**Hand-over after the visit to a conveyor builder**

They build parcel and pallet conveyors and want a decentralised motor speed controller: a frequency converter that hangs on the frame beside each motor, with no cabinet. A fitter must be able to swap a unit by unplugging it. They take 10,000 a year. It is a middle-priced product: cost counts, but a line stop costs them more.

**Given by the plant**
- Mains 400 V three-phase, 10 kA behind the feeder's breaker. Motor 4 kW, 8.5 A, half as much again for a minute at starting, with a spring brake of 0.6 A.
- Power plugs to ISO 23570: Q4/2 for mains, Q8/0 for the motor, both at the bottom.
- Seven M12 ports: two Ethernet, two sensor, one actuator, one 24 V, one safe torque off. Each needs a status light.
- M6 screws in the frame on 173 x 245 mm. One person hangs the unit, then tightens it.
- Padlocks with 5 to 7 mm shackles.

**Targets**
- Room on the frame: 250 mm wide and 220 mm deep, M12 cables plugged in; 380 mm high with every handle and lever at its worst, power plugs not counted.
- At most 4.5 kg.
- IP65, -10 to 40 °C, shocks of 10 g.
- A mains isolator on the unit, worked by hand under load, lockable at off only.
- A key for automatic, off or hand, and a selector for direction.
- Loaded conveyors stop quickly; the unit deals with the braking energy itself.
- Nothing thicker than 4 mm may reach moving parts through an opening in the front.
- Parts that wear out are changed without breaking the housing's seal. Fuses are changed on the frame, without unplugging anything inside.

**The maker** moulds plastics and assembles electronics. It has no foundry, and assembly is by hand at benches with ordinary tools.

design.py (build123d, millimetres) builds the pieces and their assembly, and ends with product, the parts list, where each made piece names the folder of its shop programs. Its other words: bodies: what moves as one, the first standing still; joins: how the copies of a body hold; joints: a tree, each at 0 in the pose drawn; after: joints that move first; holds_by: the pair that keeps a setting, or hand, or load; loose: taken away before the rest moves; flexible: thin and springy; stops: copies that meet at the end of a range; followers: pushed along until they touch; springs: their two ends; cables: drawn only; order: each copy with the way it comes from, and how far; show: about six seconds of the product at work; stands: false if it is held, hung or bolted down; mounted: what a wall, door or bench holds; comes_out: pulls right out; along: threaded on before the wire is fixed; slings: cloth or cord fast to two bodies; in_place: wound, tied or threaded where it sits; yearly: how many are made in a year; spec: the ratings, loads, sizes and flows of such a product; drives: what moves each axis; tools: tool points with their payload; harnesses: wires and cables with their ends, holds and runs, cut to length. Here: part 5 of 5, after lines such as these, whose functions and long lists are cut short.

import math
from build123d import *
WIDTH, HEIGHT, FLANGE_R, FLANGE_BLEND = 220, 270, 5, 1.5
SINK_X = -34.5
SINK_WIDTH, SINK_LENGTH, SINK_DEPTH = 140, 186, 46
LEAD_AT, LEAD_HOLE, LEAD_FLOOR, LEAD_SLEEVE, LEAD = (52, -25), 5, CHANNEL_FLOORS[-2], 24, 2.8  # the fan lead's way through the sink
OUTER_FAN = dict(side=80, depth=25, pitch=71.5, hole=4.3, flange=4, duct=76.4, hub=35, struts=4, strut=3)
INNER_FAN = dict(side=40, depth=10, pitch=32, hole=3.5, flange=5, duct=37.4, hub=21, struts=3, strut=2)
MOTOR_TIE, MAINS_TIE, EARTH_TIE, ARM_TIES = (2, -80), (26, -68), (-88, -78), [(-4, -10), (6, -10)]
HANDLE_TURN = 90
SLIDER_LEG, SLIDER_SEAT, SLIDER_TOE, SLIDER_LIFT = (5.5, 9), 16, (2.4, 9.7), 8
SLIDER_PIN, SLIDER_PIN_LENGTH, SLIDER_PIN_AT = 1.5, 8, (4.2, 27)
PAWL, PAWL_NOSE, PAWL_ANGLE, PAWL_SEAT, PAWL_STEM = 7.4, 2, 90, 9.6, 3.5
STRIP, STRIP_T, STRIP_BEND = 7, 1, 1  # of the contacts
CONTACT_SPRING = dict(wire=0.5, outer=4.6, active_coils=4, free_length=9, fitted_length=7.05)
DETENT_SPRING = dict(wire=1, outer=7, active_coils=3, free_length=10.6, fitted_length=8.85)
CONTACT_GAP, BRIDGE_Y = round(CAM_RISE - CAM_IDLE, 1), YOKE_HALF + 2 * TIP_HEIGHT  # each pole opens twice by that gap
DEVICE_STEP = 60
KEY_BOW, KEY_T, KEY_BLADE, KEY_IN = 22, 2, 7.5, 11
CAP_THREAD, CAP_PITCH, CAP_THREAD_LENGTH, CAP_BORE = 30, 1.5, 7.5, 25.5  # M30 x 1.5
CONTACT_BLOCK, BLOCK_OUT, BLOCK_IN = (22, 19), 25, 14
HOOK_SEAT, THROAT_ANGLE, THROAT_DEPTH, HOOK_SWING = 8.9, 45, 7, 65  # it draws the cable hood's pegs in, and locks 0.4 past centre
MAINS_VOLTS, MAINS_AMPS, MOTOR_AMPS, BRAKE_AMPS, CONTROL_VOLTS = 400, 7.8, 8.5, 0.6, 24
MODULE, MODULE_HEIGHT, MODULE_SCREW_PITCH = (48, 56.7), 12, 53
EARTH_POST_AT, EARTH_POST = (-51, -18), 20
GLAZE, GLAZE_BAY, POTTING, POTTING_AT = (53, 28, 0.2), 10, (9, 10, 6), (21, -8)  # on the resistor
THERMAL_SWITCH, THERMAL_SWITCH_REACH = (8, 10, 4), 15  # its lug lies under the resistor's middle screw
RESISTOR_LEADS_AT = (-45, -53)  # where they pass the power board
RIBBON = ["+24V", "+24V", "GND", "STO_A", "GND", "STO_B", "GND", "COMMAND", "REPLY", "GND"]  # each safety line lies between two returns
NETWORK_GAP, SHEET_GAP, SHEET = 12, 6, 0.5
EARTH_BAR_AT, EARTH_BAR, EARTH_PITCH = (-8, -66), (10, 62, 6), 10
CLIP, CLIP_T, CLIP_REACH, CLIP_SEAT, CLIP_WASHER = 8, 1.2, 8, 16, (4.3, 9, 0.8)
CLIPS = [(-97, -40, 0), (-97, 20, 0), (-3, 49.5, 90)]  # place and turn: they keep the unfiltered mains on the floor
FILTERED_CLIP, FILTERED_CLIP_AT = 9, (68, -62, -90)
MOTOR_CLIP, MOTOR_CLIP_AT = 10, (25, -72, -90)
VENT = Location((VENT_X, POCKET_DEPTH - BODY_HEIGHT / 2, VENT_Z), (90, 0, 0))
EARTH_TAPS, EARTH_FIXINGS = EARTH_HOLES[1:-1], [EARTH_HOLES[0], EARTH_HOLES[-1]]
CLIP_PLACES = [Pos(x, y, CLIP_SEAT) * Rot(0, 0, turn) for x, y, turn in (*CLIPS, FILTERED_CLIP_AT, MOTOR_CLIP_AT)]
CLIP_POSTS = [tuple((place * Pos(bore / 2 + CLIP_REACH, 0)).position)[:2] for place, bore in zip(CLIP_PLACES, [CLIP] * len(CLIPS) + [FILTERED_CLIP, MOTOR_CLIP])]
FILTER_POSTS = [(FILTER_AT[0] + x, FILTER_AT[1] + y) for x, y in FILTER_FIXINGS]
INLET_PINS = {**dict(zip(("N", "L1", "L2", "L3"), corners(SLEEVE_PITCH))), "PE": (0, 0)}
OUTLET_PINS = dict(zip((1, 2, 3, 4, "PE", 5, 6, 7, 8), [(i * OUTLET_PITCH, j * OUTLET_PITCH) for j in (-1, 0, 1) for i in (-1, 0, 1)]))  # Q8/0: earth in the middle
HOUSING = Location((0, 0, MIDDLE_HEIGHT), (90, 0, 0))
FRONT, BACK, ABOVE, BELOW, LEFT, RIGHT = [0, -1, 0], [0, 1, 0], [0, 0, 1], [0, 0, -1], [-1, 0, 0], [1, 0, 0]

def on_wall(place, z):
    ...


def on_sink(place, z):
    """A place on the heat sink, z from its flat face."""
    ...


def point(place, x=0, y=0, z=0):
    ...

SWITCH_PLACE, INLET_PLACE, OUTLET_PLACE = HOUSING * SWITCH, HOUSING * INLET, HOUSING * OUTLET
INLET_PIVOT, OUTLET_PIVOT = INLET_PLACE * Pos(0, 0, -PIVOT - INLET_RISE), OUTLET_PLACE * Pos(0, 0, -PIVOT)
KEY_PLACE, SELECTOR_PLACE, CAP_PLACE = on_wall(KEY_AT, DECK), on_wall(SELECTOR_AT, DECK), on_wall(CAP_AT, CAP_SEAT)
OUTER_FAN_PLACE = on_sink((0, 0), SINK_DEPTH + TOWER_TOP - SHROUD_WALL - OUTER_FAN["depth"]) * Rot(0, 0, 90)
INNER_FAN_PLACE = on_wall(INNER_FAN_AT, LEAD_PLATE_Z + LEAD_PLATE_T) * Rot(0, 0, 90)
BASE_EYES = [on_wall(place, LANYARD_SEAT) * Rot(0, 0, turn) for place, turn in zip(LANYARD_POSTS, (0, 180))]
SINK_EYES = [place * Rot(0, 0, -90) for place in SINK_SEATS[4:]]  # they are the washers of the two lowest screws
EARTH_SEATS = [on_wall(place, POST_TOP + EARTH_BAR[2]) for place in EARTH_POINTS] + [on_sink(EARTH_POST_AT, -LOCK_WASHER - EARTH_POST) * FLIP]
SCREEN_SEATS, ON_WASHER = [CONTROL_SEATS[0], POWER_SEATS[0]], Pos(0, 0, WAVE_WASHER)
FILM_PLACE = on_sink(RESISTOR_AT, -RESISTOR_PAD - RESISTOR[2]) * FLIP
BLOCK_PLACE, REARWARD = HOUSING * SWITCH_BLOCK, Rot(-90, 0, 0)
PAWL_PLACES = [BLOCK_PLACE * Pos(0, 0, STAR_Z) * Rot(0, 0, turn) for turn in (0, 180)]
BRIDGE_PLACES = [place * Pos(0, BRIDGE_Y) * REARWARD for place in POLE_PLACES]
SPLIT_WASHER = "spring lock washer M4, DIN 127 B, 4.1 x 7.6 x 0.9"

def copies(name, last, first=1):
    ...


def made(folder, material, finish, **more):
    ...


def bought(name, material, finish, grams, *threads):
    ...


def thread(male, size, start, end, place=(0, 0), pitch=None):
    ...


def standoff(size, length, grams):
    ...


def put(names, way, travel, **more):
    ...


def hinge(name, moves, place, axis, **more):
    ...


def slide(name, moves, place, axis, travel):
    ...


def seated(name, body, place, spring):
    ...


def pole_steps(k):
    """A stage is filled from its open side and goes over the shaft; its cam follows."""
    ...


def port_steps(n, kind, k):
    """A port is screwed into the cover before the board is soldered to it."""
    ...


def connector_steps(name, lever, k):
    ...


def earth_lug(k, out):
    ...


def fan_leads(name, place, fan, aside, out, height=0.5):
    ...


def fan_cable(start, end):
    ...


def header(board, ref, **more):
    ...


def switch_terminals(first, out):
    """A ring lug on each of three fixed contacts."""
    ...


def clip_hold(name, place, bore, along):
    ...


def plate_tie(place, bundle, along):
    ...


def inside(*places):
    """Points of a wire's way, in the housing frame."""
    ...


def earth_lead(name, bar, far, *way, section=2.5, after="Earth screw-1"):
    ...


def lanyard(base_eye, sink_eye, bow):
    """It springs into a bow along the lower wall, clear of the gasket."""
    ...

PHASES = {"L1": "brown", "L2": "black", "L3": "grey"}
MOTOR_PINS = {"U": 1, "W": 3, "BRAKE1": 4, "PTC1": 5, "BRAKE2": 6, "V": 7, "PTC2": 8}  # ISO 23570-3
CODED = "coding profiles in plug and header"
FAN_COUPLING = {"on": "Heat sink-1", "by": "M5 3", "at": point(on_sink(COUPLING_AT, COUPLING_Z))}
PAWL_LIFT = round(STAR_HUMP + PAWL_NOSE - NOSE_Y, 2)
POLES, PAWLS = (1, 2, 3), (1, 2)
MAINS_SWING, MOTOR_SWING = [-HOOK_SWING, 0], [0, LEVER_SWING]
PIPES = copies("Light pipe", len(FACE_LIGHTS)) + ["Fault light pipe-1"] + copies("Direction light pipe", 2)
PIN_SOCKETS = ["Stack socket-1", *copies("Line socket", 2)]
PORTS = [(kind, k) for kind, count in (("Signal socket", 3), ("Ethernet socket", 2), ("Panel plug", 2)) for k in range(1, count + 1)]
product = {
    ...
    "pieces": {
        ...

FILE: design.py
        "Resistor washer": {"bought": "DIN137 M4"},
        "Resistor screw": {"bought": "ISO7045 M4x8"},
        "Resistor middle screw": {"bought": "ISO7045 M4x10"},
        "Earth post washer": bought(SPLIT_WASHER, "spring steel", "zinc steel", 0.2),
        "Earth post": standoff(4, EARTH_POST, 7.2),
        "Earth bar": made("earth_bar", "brass C360", "brass", threads=[thread(False, 4, 0, EARTH_BAR[2], place) for place in EARTH_TAPS]),
        "Earth bar screw": {"bought": "TAPPING 2.9x13"},
        "Earth lock washer": bought(SPLIT_WASHER, "spring steel", "zinc steel", 0.2),
        "Earth screw": {"bought": "ISO7045 M4x8"},
        "Filter board": made("filter_board", "FR4", "green"),
        "Choke carrier": made("choke_carrier", "PBT-GF30 V0", "black plastic"),
        "Choke core": made("choke_core", "ceramic ferrite MnZn", "#2f5fa0 plastic"),
        "Choke winding": made("choke_winding", "copper winding", "copper"),
        **{name: {**bought("fuse clip for 6.3 mm caps, with end stop, for a board, 30 A", "beryllium copper, silver plated", "silver", 0.7), "flexible": True} for name in ("Fuse clip", "Brake fuse clip")},
        "Brake fuse": bought("ceramic fuse 6x32, 2 A time-lag, 500 V AC, breaks 10 kA", "ceramic", "white", 3),
        "Mains fuse": bought("ceramic fuse 6x32, 16 A time-lag, 500 V AC, breaks 10 kA", "ceramic", "white", 3),
        "Filter board screw": {"bought": "TAPPING 2.9x9.5"},
        "Control board": made("control_board", "FR4", "green"),
        "Service socket": bought("modular jack RJ45 8P8C, top entry, unshielded, for a board", "pbt", "black plastic", 3.8),
        "Stack socket": bought("pin header, female 2x7, 2.54 mm pitch, 8.5 mm high", "pbt", "black plastic", 1.1),
        "Line socket": bought("pin header, female 1x4, 2.54 mm pitch, 8.5 mm high", "pbt", "black plastic", 0.3),
        "Cover insert": {"bought": "INSERT M3x5"},
        "Control board washer": {"bought": "DIN137 M3"},

        "Control board screw": {"bought": "ISO7045 M3x6"},
        "Screen earth washer": {"bought": "DIN137 M3"},
        "Screen earth screw": {"bought": "ISO7045 M3x8"},
        "Network standoff": standoff(3, NETWORK_GAP, 2.7),
        "Network board": made("network_board", "FR4", "green"),
        "Sheet standoff": standoff(3, SHEET_GAP, 1.4),
        "Insulating sheet": made("insulating_sheet", "PC V0", "#e8e4d8 plastic"),
        "Sheet washer": {"bought": "DIN137 M3"},
        "Sheet screw": {"bought": "ISO7045 M3x5"},
        "Wire clip": {**bought(f"nylon P-clip {CLIP} mm, 10 wide, M4, black", "pa6", "black plastic", 0.7), "flexible": True},
        "Filtered wire clip": {**bought(f"nylon P-clip {FILTERED_CLIP} mm, 10 wide, M4, black", "pa6", "black plastic", 0.75), "flexible": True},
        "Motor wire clip": {**bought(f"nylon P-clip {MOTOR_CLIP} mm, 10 wide, M4, black", "pa6", "black plastic", 0.8), "flexible": True},
        "Clip washer": {"bought": "ISO7089 M4"},
        "Clip screw": {"bought": "TAPPING 4.2x13"},
    },
    "bodies": {
        "housing": ["Base-1"],
        "outer rotor": ["Outer fan rotor-1"],
        "inner rotor": ["Inner fan rotor-1"],
        "handle": ["Switch shaft-1", "Detent star-1", *copies("Switch cam", 3), "Switch handle-1", "Handle screw-1", "Slider pin-1"],
        **{f"pawl {k}": [f"Detent pawl-{k}"] for k in PAWLS},
        **{f"bridge {k}": [f"Contact plunger-{k}", f"Contact bridge-{k}", f"Contact tip-{k + 6}", f"Contact tip-{k + 9}"] for k in POLES},
        "slider": ["Padlock slider-1"],
        "lock": ["Key switch lock-1"],
        "key": ["Key-1"],
        "knob": ["Selector knob-1"],
        "cap": ["Service cap-1"],
        "inlet stirrup": ["Inlet lever-1"],
        "outlet stirrup": ["Locking lever-1"],
    },
    "joins": [
        *[[name, "Base-1", "press"] for name in copies("Base insert", 4)],  # knurled, and set in hot
        *[[name, "Cover-1", "press"] for name in copies("Cover insert", 6)],  # knurled, and set in hot
        *[[name, "Cover-1", "glue"] for name in ("Face foil-1", "Deck foil-1")],  # self-adhesive
        *[[f"{kind} insert-{k}", "Control board-1", "solder"] for kind, k in PORTS],
        *[[name, "Control board-1", "solder"] for name in ("Key switch contacts-1", "Selector contacts-1", "Service socket-1", *PIN_SOCKETS, *copies("Panel plug pins", 2), *copies("Ethernet socket shell", 2))],
        *[[name, "Power board-1", "solder"] for name in ("Power module-1", *copies("Link capacitor", 2), *copies("Brake fuse clip", 4))],
        *[[f"Brake fuse-{k}", name, "clamp"] for k in (1, 2) for name in copies("Brake fuse clip", 2 * k, 2 * k - 1)],
        ["Choke core-1", "Choke carrier-1", "glue"],
        *[[name, other, how] for name in copies("Choke winding", 3) for other, how in (("Choke core-1", "glue"), ("Filter board-1", "solder"))],
        *[[name, "Detent housing-1", "press"] for name in copies("Switch insert", 2) + copies("Switch mounting insert", 2)],  # knurled, and set in hot
        ["Detent star-1", "Switch shaft-1", "overmould"],
        *[[f"Contact tip-{k}", f"Fixed contact-{k}", "weld"] for k in range(1, 7)],
        *[[f"Contact tip-{k + side}", f"Contact bridge-{k}", "weld"] for k in POLES for side in (6, 9)],
        *[[f"Contact plunger-{k}", f"Contact bridge-{k}", "stake"] for k in POLES],
        *[[name, "Filter board-1", "solder"] for name in copies("Fuse clip", 6)],
        *[[f"Mains fuse-{k}", name, "clamp"] for k in POLES for name in copies("Fuse clip", 2 * k, 2 * k - 1)],
        *[[name, "Power board-1", "glue"] for name in copies("Link capacitor", 2)],  # a bead of silicone, against the conveyor's shaking
        *[[name, "Cover-1", "press"] for name in (*PIPES, *copies("Screw sleeve", 4), *copies("Sink sleeve", 6))],
        *[[name, "Base-1", "press"] for name in copies("Switch sleeve", 2)],
        *[["Terminal cover-1", name, "snap"] for name in copies("Contact stage", 3)],
        ["Slider pin-1", "Switch handle-1", "press"],
        ["Lead grommet-1", "Heat sink-1", "press"],  # pulled through until its barb catches
        ["Cap tether-1", "Cover-1", "press"],  # by its barbed peg
    ],
    "joints": [
        hinge("outer fan", "outer rotor", OUTER_FAN_PLACE, FRONT),
        hinge("inner fan", "inner rotor", INNER_FAN_PLACE, FRONT),
        hinge("repair switch", "handle", BLOCK_PLACE, ABOVE, range=[0, HANDLE_TURN], holds_by=["Detent pawl-1", "Detent star-1"]),
        *[slide(f"detent {k}", f"pawl {k}", place * Pos(0, PAWL_SEAT), way, PAWL_LIFT) for k, place, way in zip(PAWLS, PAWL_PLACES, (BACK, FRONT))],
        *[slide(f"pole {k}", f"bridge {k}", place, BACK, CONTACT_GAP) for k, place in zip(POLES, BRIDGE_PLACES)],
        # The slider lifts only at off, and a padlock's shackle keeps it up
        {"name": "padlock slider", "type": "slide", "on": "handle", "moves": "slider", "at": point(SWITCH_PLACE, 0, *SLIDER_PIN_AT), "axis": ABOVE, "range": [0, SLIDER_LIFT], "after": {"repair switch": HANDLE_TURN}, "holds_by": "hand"},
        hinge("key switch", "lock", KEY_PLACE, BACK, range=[0, 2 * DEVICE_STEP], holds_by=["Key switch head-1", "Key switch lock-1"]),
        {"name": "key out", "type": "slide", "on": "lock", "moves": "key", "at": point(KEY_PLACE), "axis": FRONT, "range": [0, KEY_IN + 5], "loose": True},
        hinge("selector", "knob", SELECTOR_PLACE, BACK, range=[-DEVICE_STEP, DEVICE_STEP], holds_by=["Selector head-1", "Selector knob-1"]),
        {"name": "service cap", "type": "screw", "on": "housing", "moves": "cap", "at": point(CAP_PLACE), "axis": FRONT, "pitch": CAP_PITCH, "range": [0, 360 * CAP_THREAD_LENGTH / CAP_PITCH], "comes_out": True},
        # Its sprung cheeks hold an open lever; a shut one is held past centre by the pegs of the plant's cable hood
        hinge("mains lever", "inlet stirrup", INLET_PIVOT, FRONT, range=MAINS_SWING, holds_by=["Mains inlet housing-1", "Inlet lever-1"]),
        hinge("motor lever", "outlet stirrup", OUTLET_PIVOT, FRONT, range=MOTOR_SWING, holds_by=["Motor outlet housing-1", "Locking lever-1"]),
    ],
    "followers": [
        *[{"joint": f"detent {k}", "between": [f"Detent pawl-{k}", "Detent star-1"], "toward": -1} for k in PAWLS],
        *[{"joint": f"pole {k}", "between": [f"Contact plunger-{k}", f"Switch cam-{k}"], "toward": -1} for k in POLES],
    ],
    "springs": [
        *[seated(f"Detent spring-{k}", f"pawl {k}", place * Pos(0, PAWL_SEAT) * REARWARD, DETENT_SPRING) for k, place in zip(PAWLS, PAWL_PLACES)],
        *[seated(f"Contact spring-{k}", f"bridge {k}", place * Pos(0, 0, STRIP_T), CONTACT_SPRING) for k, place in zip(POLES, BRIDGE_PLACES)],
    ],
    "stops": [
        *[{"joint": "repair switch", "at": end, "between": ["Detent star-1", "Detent housing-1"]} for end in (0, HANDLE_TURN)],
        *[{"joint": f"pole {k}", "at": 0, "between": [f"Contact tip-{k + 6}", f"Contact tip-{k}"]} for k in POLES],
        {"joint": "padlock slider", "at": 0, "between": ["Padlock slider-1", "Switch handle-1"]},
        {"joint": "padlock slider", "at": SLIDER_LIFT, "between": ["Padlock slider-1", "Slider pin-1"]},
        *[{"joint": "mains lever", "at": end, "between": ["Inlet lever-1", "Mains inlet housing-1"]} for end in MAINS_SWING],
        *[{"joint": "motor lever", "at": end, "between": ["Locking lever-1", "Base-1"]} for end in MOTOR_SWING],
    ],
    "slings": [["Cap tether-1", "housing", "cap"]],  # a moulded strap, in whose ring the cap turns
    "drives": [
        {"joint": "outer fan", "by": ["Outer fan frame-1", "Outer fan rotor-1"], "rated": 0.004, "peak": 0.008, "speed": 18000, "brake": False},
        {"joint": "inner fan", "by": ["Inner fan frame-1", "Inner fan rotor-1"], "rated": 0.001, "peak": 0.002, "speed": 36000, "brake": False},
    ],
    # Unscrewed, the cover tips forward about its lower edge and hangs open on two lanyards, 96 mm between their eyes; they are taut before any lead is.
    "cables": [lanyard(*eyes, (SINK_X + side * 4, -89, 58)) for *eyes, side in zip(BASE_EYES, SINK_EYES, (-1, 1))],
    # Supplies: mains 3 x 400 V, 7.8 A from the inlet, fused with 16 A in each line behind the switch; 24 V, 0.8 A and 1 A for the actuators from the upper panel plug, fused with 3 A.
    # Mains runs through the repair switch to the filter board and on to the power board, whose link (475 to 580 V) feeds the motor outlet
    # (8.5 A; brake 0.6 A, fused with 2 A in both lines; thermistor), the braking resistor (2 A) and both fans (24 V, 0.1 and 0.05 A).
    # The resistor's thermal switch feeds the link's relay; when that drops, the link hangs on a PTC, which shuts a fault current off.
    # The key switch, the selector and all ports are soldered to the control board, and the network board plugs into it. A ribbon takes
    # 24 V, a serial line and both channels of the safe torque off from there to the power board. Earth is never switched;
    # it goes from the inlet to the earth bar, and on to the motor outlet, the filter, the heat sink and the Ethernet screens' bleeder.
    # Three leads cross to the cover near its lower edge, each in a formed loop that is held at both ends, away from the unfiltered mains.
    "harnesses": [
        {
            "name": "Mains", "after": "Clip screw-1",
            "ends": {
                "inlet": {"on": "Mains inlet contacts-1", "by": "lead", "at": point(INLET_PLACE, *INLET_PINS["L2"], BLOCK_IN), "out": ABOVE, "pins": {net: point(INLET_PLACE, *INLET_PINS[net], BLOCK_IN) for net in PHASES}},
                **switch_terminals(1, LEFT),
            },
            "holds": {f"clip{k}": clip_hold(f"Wire clip-{k}", place, CLIP, ABOVE) for k, place in enumerate(CLIP_PLACES[:2], 1)},
            "runs": [["inlet", 86, "clip1", 62, "clip2"], *[["clip2", length, net] for net, length in zip(PHASES, (92, 77, 65))]],
            "wires": [[net, f"inlet.{net}", f"{net}.1", f"2.5 mm2 {colour} 600 V", MAINS_AMPS] for net, colour in PHASES.items()],
        },
        {
            "name": "Switched mains", "after": "Clip screw-1",
            "ends": {**switch_terminals(4, RIGHT), "filter": header("Filter", "J1", keyed=CODED)},
            "holds": {"clip": clip_hold("Wire clip-3", CLIP_PLACES[2], CLIP, LEFT)},
            "runs": [
                *[[net, length, *inside((15, 55, 30)), "clip"] for net, length in zip(PHASES, (75, 65, 61))],
                ["clip", 122, *inside((-30, 47, 21), (-60, 46, 23), (-72, 41, 42)), "filter"],
            ],
            "wires": [[f"{net}_SW", f"{net}.1", f"filter.{k}", f"2.5 mm2 {colour} 600 V", MAINS_AMPS] for k, (net, colour) in enumerate(PHASES.items(), 1)],
        },
        {
            "name": "Filtered mains", "after": "Clip screw-1",
            "ends": {"filter": header("Filter", "J2", keyed=CODED), "power": header("Power", "J1", keyed=CODED)},
            "holds": {"clip": clip_hold("Filtered wire clip-1", CLIP_PLACES[-2], FILTERED_CLIP, LEFT), "tie": plate_tie(MAINS_TIE, 8.6, ABOVE), "arm": plate_tie(ARM_TIES[1], 8.6, ABOVE)},
            "runs": [
                ["filter", 34, "clip"],
                {"via": ["clip", 130, *inside((46, -50, 25), (27, -41, 35), (14, -55, 39), (17, -79, 42), (23, -88, 54)), "tie"], "cover": "sleeve", "dressed": True},
                {"via": ["tie", 64, "arm", 70, *inside((-10, 12, 58), (-22, 26, 56)), "power"], "cover": "sleeve"},
            ],
            "wires": [[f"{net}_F", f"filter.{4 - k}", f"power.{k}", f"2.5 mm2 {colour} 600 V", MAINS_AMPS] for k, (net, colour) in enumerate(PHASES.items(), 1)],
        },
        {
            "name": "Motor", "after": "Clip screw-1",
            "ends": {
                "outlet": {"on": "Motor outlet contacts-1", "by": "lead", "at": point(OUTLET_PLACE, 0, 0, BLOCK_IN), "out": ABOVE, "pins": {net: point(OUTLET_PLACE, *OUTLET_PINS[k], BLOCK_IN) for net, k in MOTOR_PINS.items()}},
                "motor": header("Power", "J2", keyed=CODED), "brake": header("Power", "J3", keyed=CODED), "ptc": header("Power", "J5"),
            },
            "holds": {"clip": clip_hold("Motor wire clip-1", CLIP_PLACES[-1], MOTOR_CLIP, LEFT), "tie": plate_tie(MOTOR_TIE, 10.3, RIGHT), "arm": plate_tie(ARM_TIES[0], 6.2, ABOVE)},
            "runs": [
                ["outlet", 41, "clip"],
                {"via": ["clip", 118, *inside((-2, -64, 32), (-22, -51, 38), (-33, -60, 52), (-22, -76, 61)), "tie"], "cover": "sleeve", "dressed": True},
                ["tie", 90, *inside((14, -68, 59), (2, -54, 55), (-18, -42, 56)), "motor"],
                {"via": ["tie", 85, *inside((15, -66, 62), (7, -42, 65)), "arm", 90, *inside((-12, 20, 68), (-12, 50, 60)), "brake"], "cover": "sleeve"},
                {"via": ["tie", 60, *inside((10, -68, 63), (-2, -54, 64)), "ptc"], "cover": "twisted"},
            ],
            "wires": [
                *[[f"MOTOR_{net}", f"outlet.{net}", f"motor.{k}", f"1.5 mm2 {colour} 600 V", MOTOR_AMPS] for k, (net, colour) in enumerate(zip("UVW", PHASES.values()), 1)],
                ["BRAKE1", "outlet.BRAKE1", "brake.1", "0.75 mm2 red 600 V", BRAKE_AMPS], ["BRAKE2", "outlet.BRAKE2", "brake.2", "0.75 mm2 orange 600 V", BRAKE_AMPS],
                ["PTC", "outlet.PTC1", "ptc.1", "0.75 mm2 white 600 V", 0.001], ["PTC_RETURN", "outlet.PTC2", "ptc.2", "0.75 mm2 violet 600 V", 0.001],
            ],
        },
        {
            "name": "Resistor leads", "after": "Power board screw-1",
            "ends": {
                "resistor": {"on": "Resistor film-1", "by": "lead", "at": point(FILM_PLACE * Pos(POTTING_AT), POTTING[0] / 2, 0, POTTING[2] / 2), "out": LEFT, "row": ABOVE, "pitch": 3},
                "board": header("Power", "J4", fitted_in_place=True, keyed=CODED),
            },
            "runs": [{"via": ["resistor", 90, point(on_sink(RESISTOR_LEADS_AT, -MODULE_HEIGHT)), "board"], "cover": "white sleeve"}],
            "wires": [[net, f"resistor.{k}", f"board.{k}", "0.75 mm2 white PTFE", 2] for k, net in enumerate(("DC+", "CHOPPER"), 1)],
        },
        {
            "name": "Thermal switch leads", "after": "Resistor middle screw-1",
            "ends": {
                "switch": {"on": "Thermal switch-1", "by": "lead", "at": point(FILM_PLACE, 0, -THERMAL_SWITCH_REACH, THERMAL_SWITCH[2] / 2), "out": BELOW, "row": RIGHT, "pitch": 1.5},
                "board": header("Power", "J9", fitted_in_place=True, after="Power board screw-1"),
            },
            "holds": {"dab": {"by": "glue", "on": "Heat sink-1", "at": point(on_sink((42, -52), -1.4)), "along": ABOVE}},
            "runs": [{"via": ["switch", 65, *[point(on_sink(place, -2)) for place in ((4, -71.5), (32, -70))], "dab", 70, point(on_sink((LEAD_AT[0], LEAD_AT[1] - 3), -MODULE_HEIGHT)), "board"], "cover": "white sleeve"}],
            "wires": [[net, f"switch.{k}", f"board.{k}", "AWG26 yellow PTFE", 0.02] for k, net in enumerate(("+24V", "BYPASS_FEED"), 1)],
        },
        {
            "name": "Ribbon", "after": "Control board screw-1",
            "ends": {"control": header("Control", "J10", exit=LEFT), "power": header("Power", "J6", exit=RIGHT)},
            "runs": [["control", 55, "power"]],
            "cables": [{"kind": "ribbon 10-way", "from": "control", "to": "power", "cores": [[net, str(k), str(k), "grey", 0.25] for k, net in enumerate(RIBBON, 1)]}],
        },
        earth_lead("Inlet earth", earth_lug(1, LEFT), {"on": "Mains inlet contacts-1", "by": "lead", "at": point(INLET_PLACE, *INLET_PINS["PE"], BLOCK_IN), "out": ABOVE}, 46),
        earth_lead("Motor earth", earth_lug(0, RIGHT), {"on": "Motor outlet contacts-1", "by": "lead", "at": point(OUTLET_PLACE, *OUTLET_PINS["PE"], BLOCK_IN), "out": ABOVE}, 56),
        earth_lead("Filter earth", earth_lug(3, RIGHT), header("Filter", "J3"), 47, section=1.5),
        {
            "name": "Sink earth", "after": "Lead plate screw-1",
            "ends": {"bar": {**earth_lug(2, LEFT), "after": "Earth screw-3"}, "post": {"on": "Earth post-1", "by": "ring M4", "at": point(EARTH_SEATS[-1]), "out": BELOW, "row": BACK}},
            "holds": {"tie": plate_tie(EARTH_TIE, 4, ABOVE)},
            "runs": [{"via": ["bar", 140, *inside((-44, -48, 26), (-64, -36, 33), (-73, -54, 43), (-68, -80, 51), (-78, -92, 60)), "tie"], "dressed": True}, ["tie", 56, "post"]],
            "wires": [["PE", "bar.1", "post.1", "2.5 mm2 green-yellow flex"]],
        },
        {
            "name": "Screen earth", "after": "Screen earth screw-1",
            "ends": {name: {"on": f"{name} board-1", "by": "ring M3", "at": point(place), "out": out, "row": BACK} for name, place, out in zip(("Control", "Power"), SCREEN_SEATS, ([-0.8, 0, 0.6], RIGHT))},
            "runs": [["Control", 100, point(on_wall((50, 68), 57)), point(on_wall((36, 68), 72)), "Power"]],
            "wires": [["PE", "Control.1", "Power.1", "0.75 mm2 green-yellow flex"]],
        },
        {
            "name": "Outer fan pigtail", "after": "Lead grommet-1",
            "ends": {"socket": {**FAN_COUPLING, "out": BELOW, "mates": "Outer fan lead.plug"}, "board": header("Power", "J7", fitted_in_place=True, after="Power board screw-1")},
            "holds": {name: {"by": "Lead grommet-1", "at": point(on_sink(LEAD_AT, z)), "along": BACK} for name, z in (("sleeve", LEAD_SLEEVE - 2), ("grommet", 2))},
            "runs": [["socket", 28, "sleeve", 20, "grommet", 85, "board"]],
            "cables": [fan_cable("socket", "board")],
        },
        {
            "name": "Outer fan lead", "after": "@blower",
            "ends": {"fan": fan_leads("Outer fan frame-1", OUTER_FAN_PLACE, OUTER_FAN, LEAD_AT[1], RIGHT), "plug": {**FAN_COUPLING, "out": ABOVE, "mates": "Outer fan pigtail.socket"}},
            "runs": [["fan", 130, *[point(on_sink(place, SINK_DEPTH + 3)) for place in ((46, -5), (36, 45))], "plug"]],
            "cables": [fan_cable("fan", "plug")],
        },
        {
            "name": "Inner fan lead", "after": "Inner fan screw-4",
            "ends": {"fan": fan_leads("Inner fan frame-1", INNER_FAN_PLACE, INNER_FAN, -10, RIGHT, 2.5), "board": header("Power", "J8")},
            "runs": [{"via": ["fan", 65, *inside((-12, -84, 77), (-5, -73, 77)), "board"], "cover": "sleeve"}],
            "wires": [["FAN_FEED", "fan.1", "board.1", "AWG26 red", 0.05], ["FAN2_RETURN", "fan.2", "board.2", "AWG26 black", 0.05]],
        },
    ],
    "order": [
        {"put": ["Base-1"]},
        put(copies("Base insert", 4), FRONT, 15),
        put(copies("Switch sleeve", 2), ABOVE, 30),
        put("Vent seal-1", BELOW, 40),
        put("Vent plug-1", BELOW, 40),
        {"put": ["Vent nut-1"], "path": [[0, 0, 12], [0, -40, 0]]},
        {"group": "inlet", "steps": connector_steps("Mains inlet", "Inlet lever-1", 1)},
        put("@inlet", BELOW, 50),
        {"group": "outlet", "steps": connector_steps("Motor outlet", "Locking lever-1", 2)},
        put("@outlet", BELOW, 50),
        put(copies("Connector screw", 4), BELOW, 40),
        {"group": "switch", "steps": [
            {"put": ["Detent housing-1"]},
            put(copies("Switch mounting insert", 2), ABOVE, 10),
            put(copies("Switch insert", 2), BELOW, 10),
            {"group": "spindle", "steps": [{"put": ["Switch shaft-1"]}, put("Detent star-1", ABOVE, 40)]},
            put("@spindle", BELOW, 40),
            *[step for k, way in zip(PAWLS, (BACK, FRONT)) for step in (
                {"group": f"sprung pawl {k}", "steps": [{"put": [f"Detent pawl-{k}"]}, put(f"Detent spring-{k}", way, 15)]},
                put(f"@sprung pawl {k}", BELOW, 50),
            )],
            *[step for k in POLES for step in pole_steps(k)],
            put("Switch end plate-1", BELOW, 10),
            put(copies("Tie washer", 2), BELOW, 10),
            put(copies("Tie screw", 2), BELOW, 50),
            put("Shaft seal-1", ABOVE, 25),
            put("Switch gasket-1", ABOVE, 25),
        ]},
        {"put": ["@switch"], "path": [[0, 0, -24], [0, -50, 0]]},
        put("Switch plate-1", ABOVE, 30),
        put(copies("Switch washer", 2), ABOVE, 30),
        put(copies("Switch screw", 2), ABOVE, 40),
        put("Switch handle-1", ABOVE, 25),
        put("Handle screw-1", ABOVE, 30),
        put("Padlock slider-1", ABOVE, 35),  # with the handle at off, its toe through the plate's seat
        put("Slider pin-1", LEFT, 80),
        put(copies("Terminal washer", 6), FRONT, 40),
        put(copies("Terminal screw", 6), FRONT, 40),
        {"group": "filter", "steps": [
            {"put": ["Choke core-1"]},
            {"put": copies("Choke winding", 3), "in_place": "wound"},
            put("Choke carrier-1", BACK, 30),
            put("Filter board-1", BACK, 30),
            put(copies("Fuse clip", 6), FRONT, 15),
        ]},
        put("@filter", FRONT, 50),
        put(copies("Filter board screw", len(FILTER_POSTS)) + copies("Mains fuse", 3), FRONT, 50),
        put("Earth bar-1", FRONT, 45),
        put([*copies("Earth bar screw", 2), *copies("Earth lock washer", 2), "Earth lock washer-4"], FRONT, 50),
        put([*copies("Earth screw", 2), "Earth screw-4"], FRONT, 50),
        put([*copies("Wire clip", len(CLIPS)), "Filtered wire clip-1", "Motor wire clip-1"], FRONT, 45),
        put(copies("Clip washer", len(CLIP_POSTS)), FRONT, 45),
        put(copies("Clip screw", len(CLIP_POSTS)), FRONT, 50),
        put("Terminal cover-1", FRONT, 15),
        {"group": "cover", "steps": [
            {"put": ["Cover-1"]},
            put(copies("Cover insert", 6), BACK, 35),
            put(copies("Screw sleeve", 4) + copies("Sink sleeve", 6), FRONT, 70),
            put(PIPES, FRONT, 60),
            put(["Face foil-1", "Deck foil-1"], FRONT, 45),
            put(copies("Panel seal", 2), FRONT, 35),
            put(["Key switch head-1", "Key switch dial-1", "Key switch lock-1"], FRONT, 50),
            put(["Selector head-1", "Selector knob-1"], FRONT, 50),
            put(["Key switch nut-1", "Selector nut-1"], BACK, 50),
            *[step for n, port in enumerate(PORTS, 1) for step in port_steps(n, *port)],
            put([f"{kind} nut-{k}" for kind, k in PORTS], FRONT, 50),
            put("Sink gasket-1", FRONT, 15),
            put("Heat sink-1", FRONT, 15),
            put(copies("Sink washer", 4) + copies("Lanyard eye", 2), BACK, 80),
            put(copies("Sink screw", 6), BACK, 80),
            put("Lead grommet-1", BACK, 80),
            {"group": "blower", "steps": [
                {"put": ["Fan shroud-1"]},
                put(["Outer fan frame-1", "Outer fan rotor-1"], BACK, 50),
                put(copies("Outer fan screw", 4), FRONT, 15),
            ]},
            put("@blower", FRONT, 20),
            put(copies("Shroud screw", 4), FRONT, 50),
            put(["Thermal film-1", "Resistor pad-1", "Earth post washer-1", *copies("Power standoff", 4)], BACK, 80),
            put(["Braking resistor-1", "Resistor film-1"], BACK, 80),
            put("Thermal switch-1", BACK, 80),
            put(["Earth post-1", *copies("Resistor washer", 3)], BACK, 80),
            put([*copies("Resistor screw", 2), "Resistor middle screw-1"], BACK, 80),
            {"group": "power stage", "steps": [
                {"put": ["Power board-1"]},
                put("Power module-1", FRONT, 10),
                put(copies("Link capacitor", 2) + copies("Brake fuse clip", 4), BACK, 10),
                put(copies("Brake fuse", 2), BACK, 15),
            ]},
            put("@power stage", BACK, 80),
            put([*copies("Module screw", 2), "Power board washer-1", *copies("Lead plate standoff", 2), "Earth lock washer-5"], BACK, 80),
            put(["Power board screw-1", "Earth screw-5"], BACK, 80),
            {"group": "stirrer", "steps": [
                {"put": ["Lead plate-1"]},
                put(["Inner fan frame-1", "Inner fan rotor-1"], FRONT, 15),
                put(copies("Inner fan screw", 4), BACK, 15),
            ]},
            put("@stirrer", BACK, 50),
            put(copies("Lead plate washer", 2), BACK, 50),
            put(copies("Lead plate screw", 2), BACK, 50),
            {"group": "controls", "steps": [
                {"put": ["Control board-1"]},
                put(PIN_SOCKETS, BACK, 10),
                put(["Key switch contacts-1", "Selector contacts-1", "Service socket-1"], FRONT, 10),
            ]},
            put("@controls", BACK, 60),
            put(["Control board washer-1", *copies("Network standoff", 4), *copies("Screen earth washer", 2)], BACK, 60),
            put(["Control board screw-1", *copies("Screen earth screw", 2)], BACK, 60),
            put("Network board-1", BACK, 20),
            put(copies("Sheet standoff", 4), BACK, 20),
            put("Insulating sheet-1", BACK, 10),
            put(copies("Sheet washer", 4), BACK, 10),
            put(copies("Sheet screw", 4), BACK, 10),
        ]},
        put("Cover gasket-1", FRONT, 15),
        put(["Earth lock washer-3", *copies("Lanyard eye", 4, 3)], FRONT, 50),  # the heat sink's earth lead and the lanyards, while the cover stands open at the base's lower edge
        put(["Earth screw-3", *copies("Lanyard screw", 2)], FRONT, 50),
        put("@cover", FRONT, 30),
        put(copies("Cover washer", 4), FRONT, 130),
        put(copies("Cover screw", 4), FRONT, 165),
        put("Cap seal-1", FRONT, 120),
        put("Cap tether-1", FRONT, 125),
        put("Service cap-1", FRONT, 125),
        put("Key-1", FRONT, 110),
    ],
    "show": [
        {"move": {"key switch": 2 * DEVICE_STEP, "mains lever": -HOOK_SWING, "motor lever": MOTOR_SWING[1]}, "seconds": 1},
        {"move": {"selector": DEVICE_STEP}, "seconds": 0.5},
        {"move": {"outer fan": 2160, "inner fan": 4320}, "seconds": 2.5, "steady": True},
        {"move": {"selector": 0, "key switch": DEVICE_STEP}, "seconds": 0.5},
        {"move": {"repair switch": HANDLE_TURN}, "seconds": 0.7},
        {"move": {"padlock slider": SLIDER_LIFT, "service cap": 1080, "mains lever": 0, "motor lever": MOTOR_SWING[0]}, "seconds": 1.3},
    ],
    "stands": False,
    "mounted": ["Base-1"],
    "spec": {
        "size": [WIDTH, 195, None],  # the handle and the connectors stand out above and below the 270 flange
        "grams": 3700,
        # IP65 holds with the service cap on and every connector mated or capped
        "volts": MAINS_VOLTS, "amps": MOTOR_AMPS, "hz": 50, "ka": 10, "bil_kv": 4, "watts": 4000, "watts_lost": 95, "cooling": "forced air", "ip": 65, "celsius": [-10, 40],
        "swap": {"pull": FRONT, "grip": "Cover-1", "release": "four screws, after both levers and the M12 cables; two lanyards then carry it", "live": False, "tools": True},
        "work": [{"drive": "repair switch", "by": "hand", "out": f"pole {k}", "travel": CONTACT_GAP} for k in POLES],
        "loads": [
            {"joint": "repair switch", "newton_metres": 2},
            *[{"on": "Heat sink-1", "newtons": 300, "way": way} for way in (BELOW, FRONT)],  # a shock of 15 g on the power stage
        ],
        "mates": [
            *[["Cover-1", "22 mm hole", point(place), FRONT] for place in (KEY_PLACE, SELECTOR_PLACE)],
            ["Base-1", "gland hole M12", point(HOUSING * VENT), BELOW],
        ],
    },
}
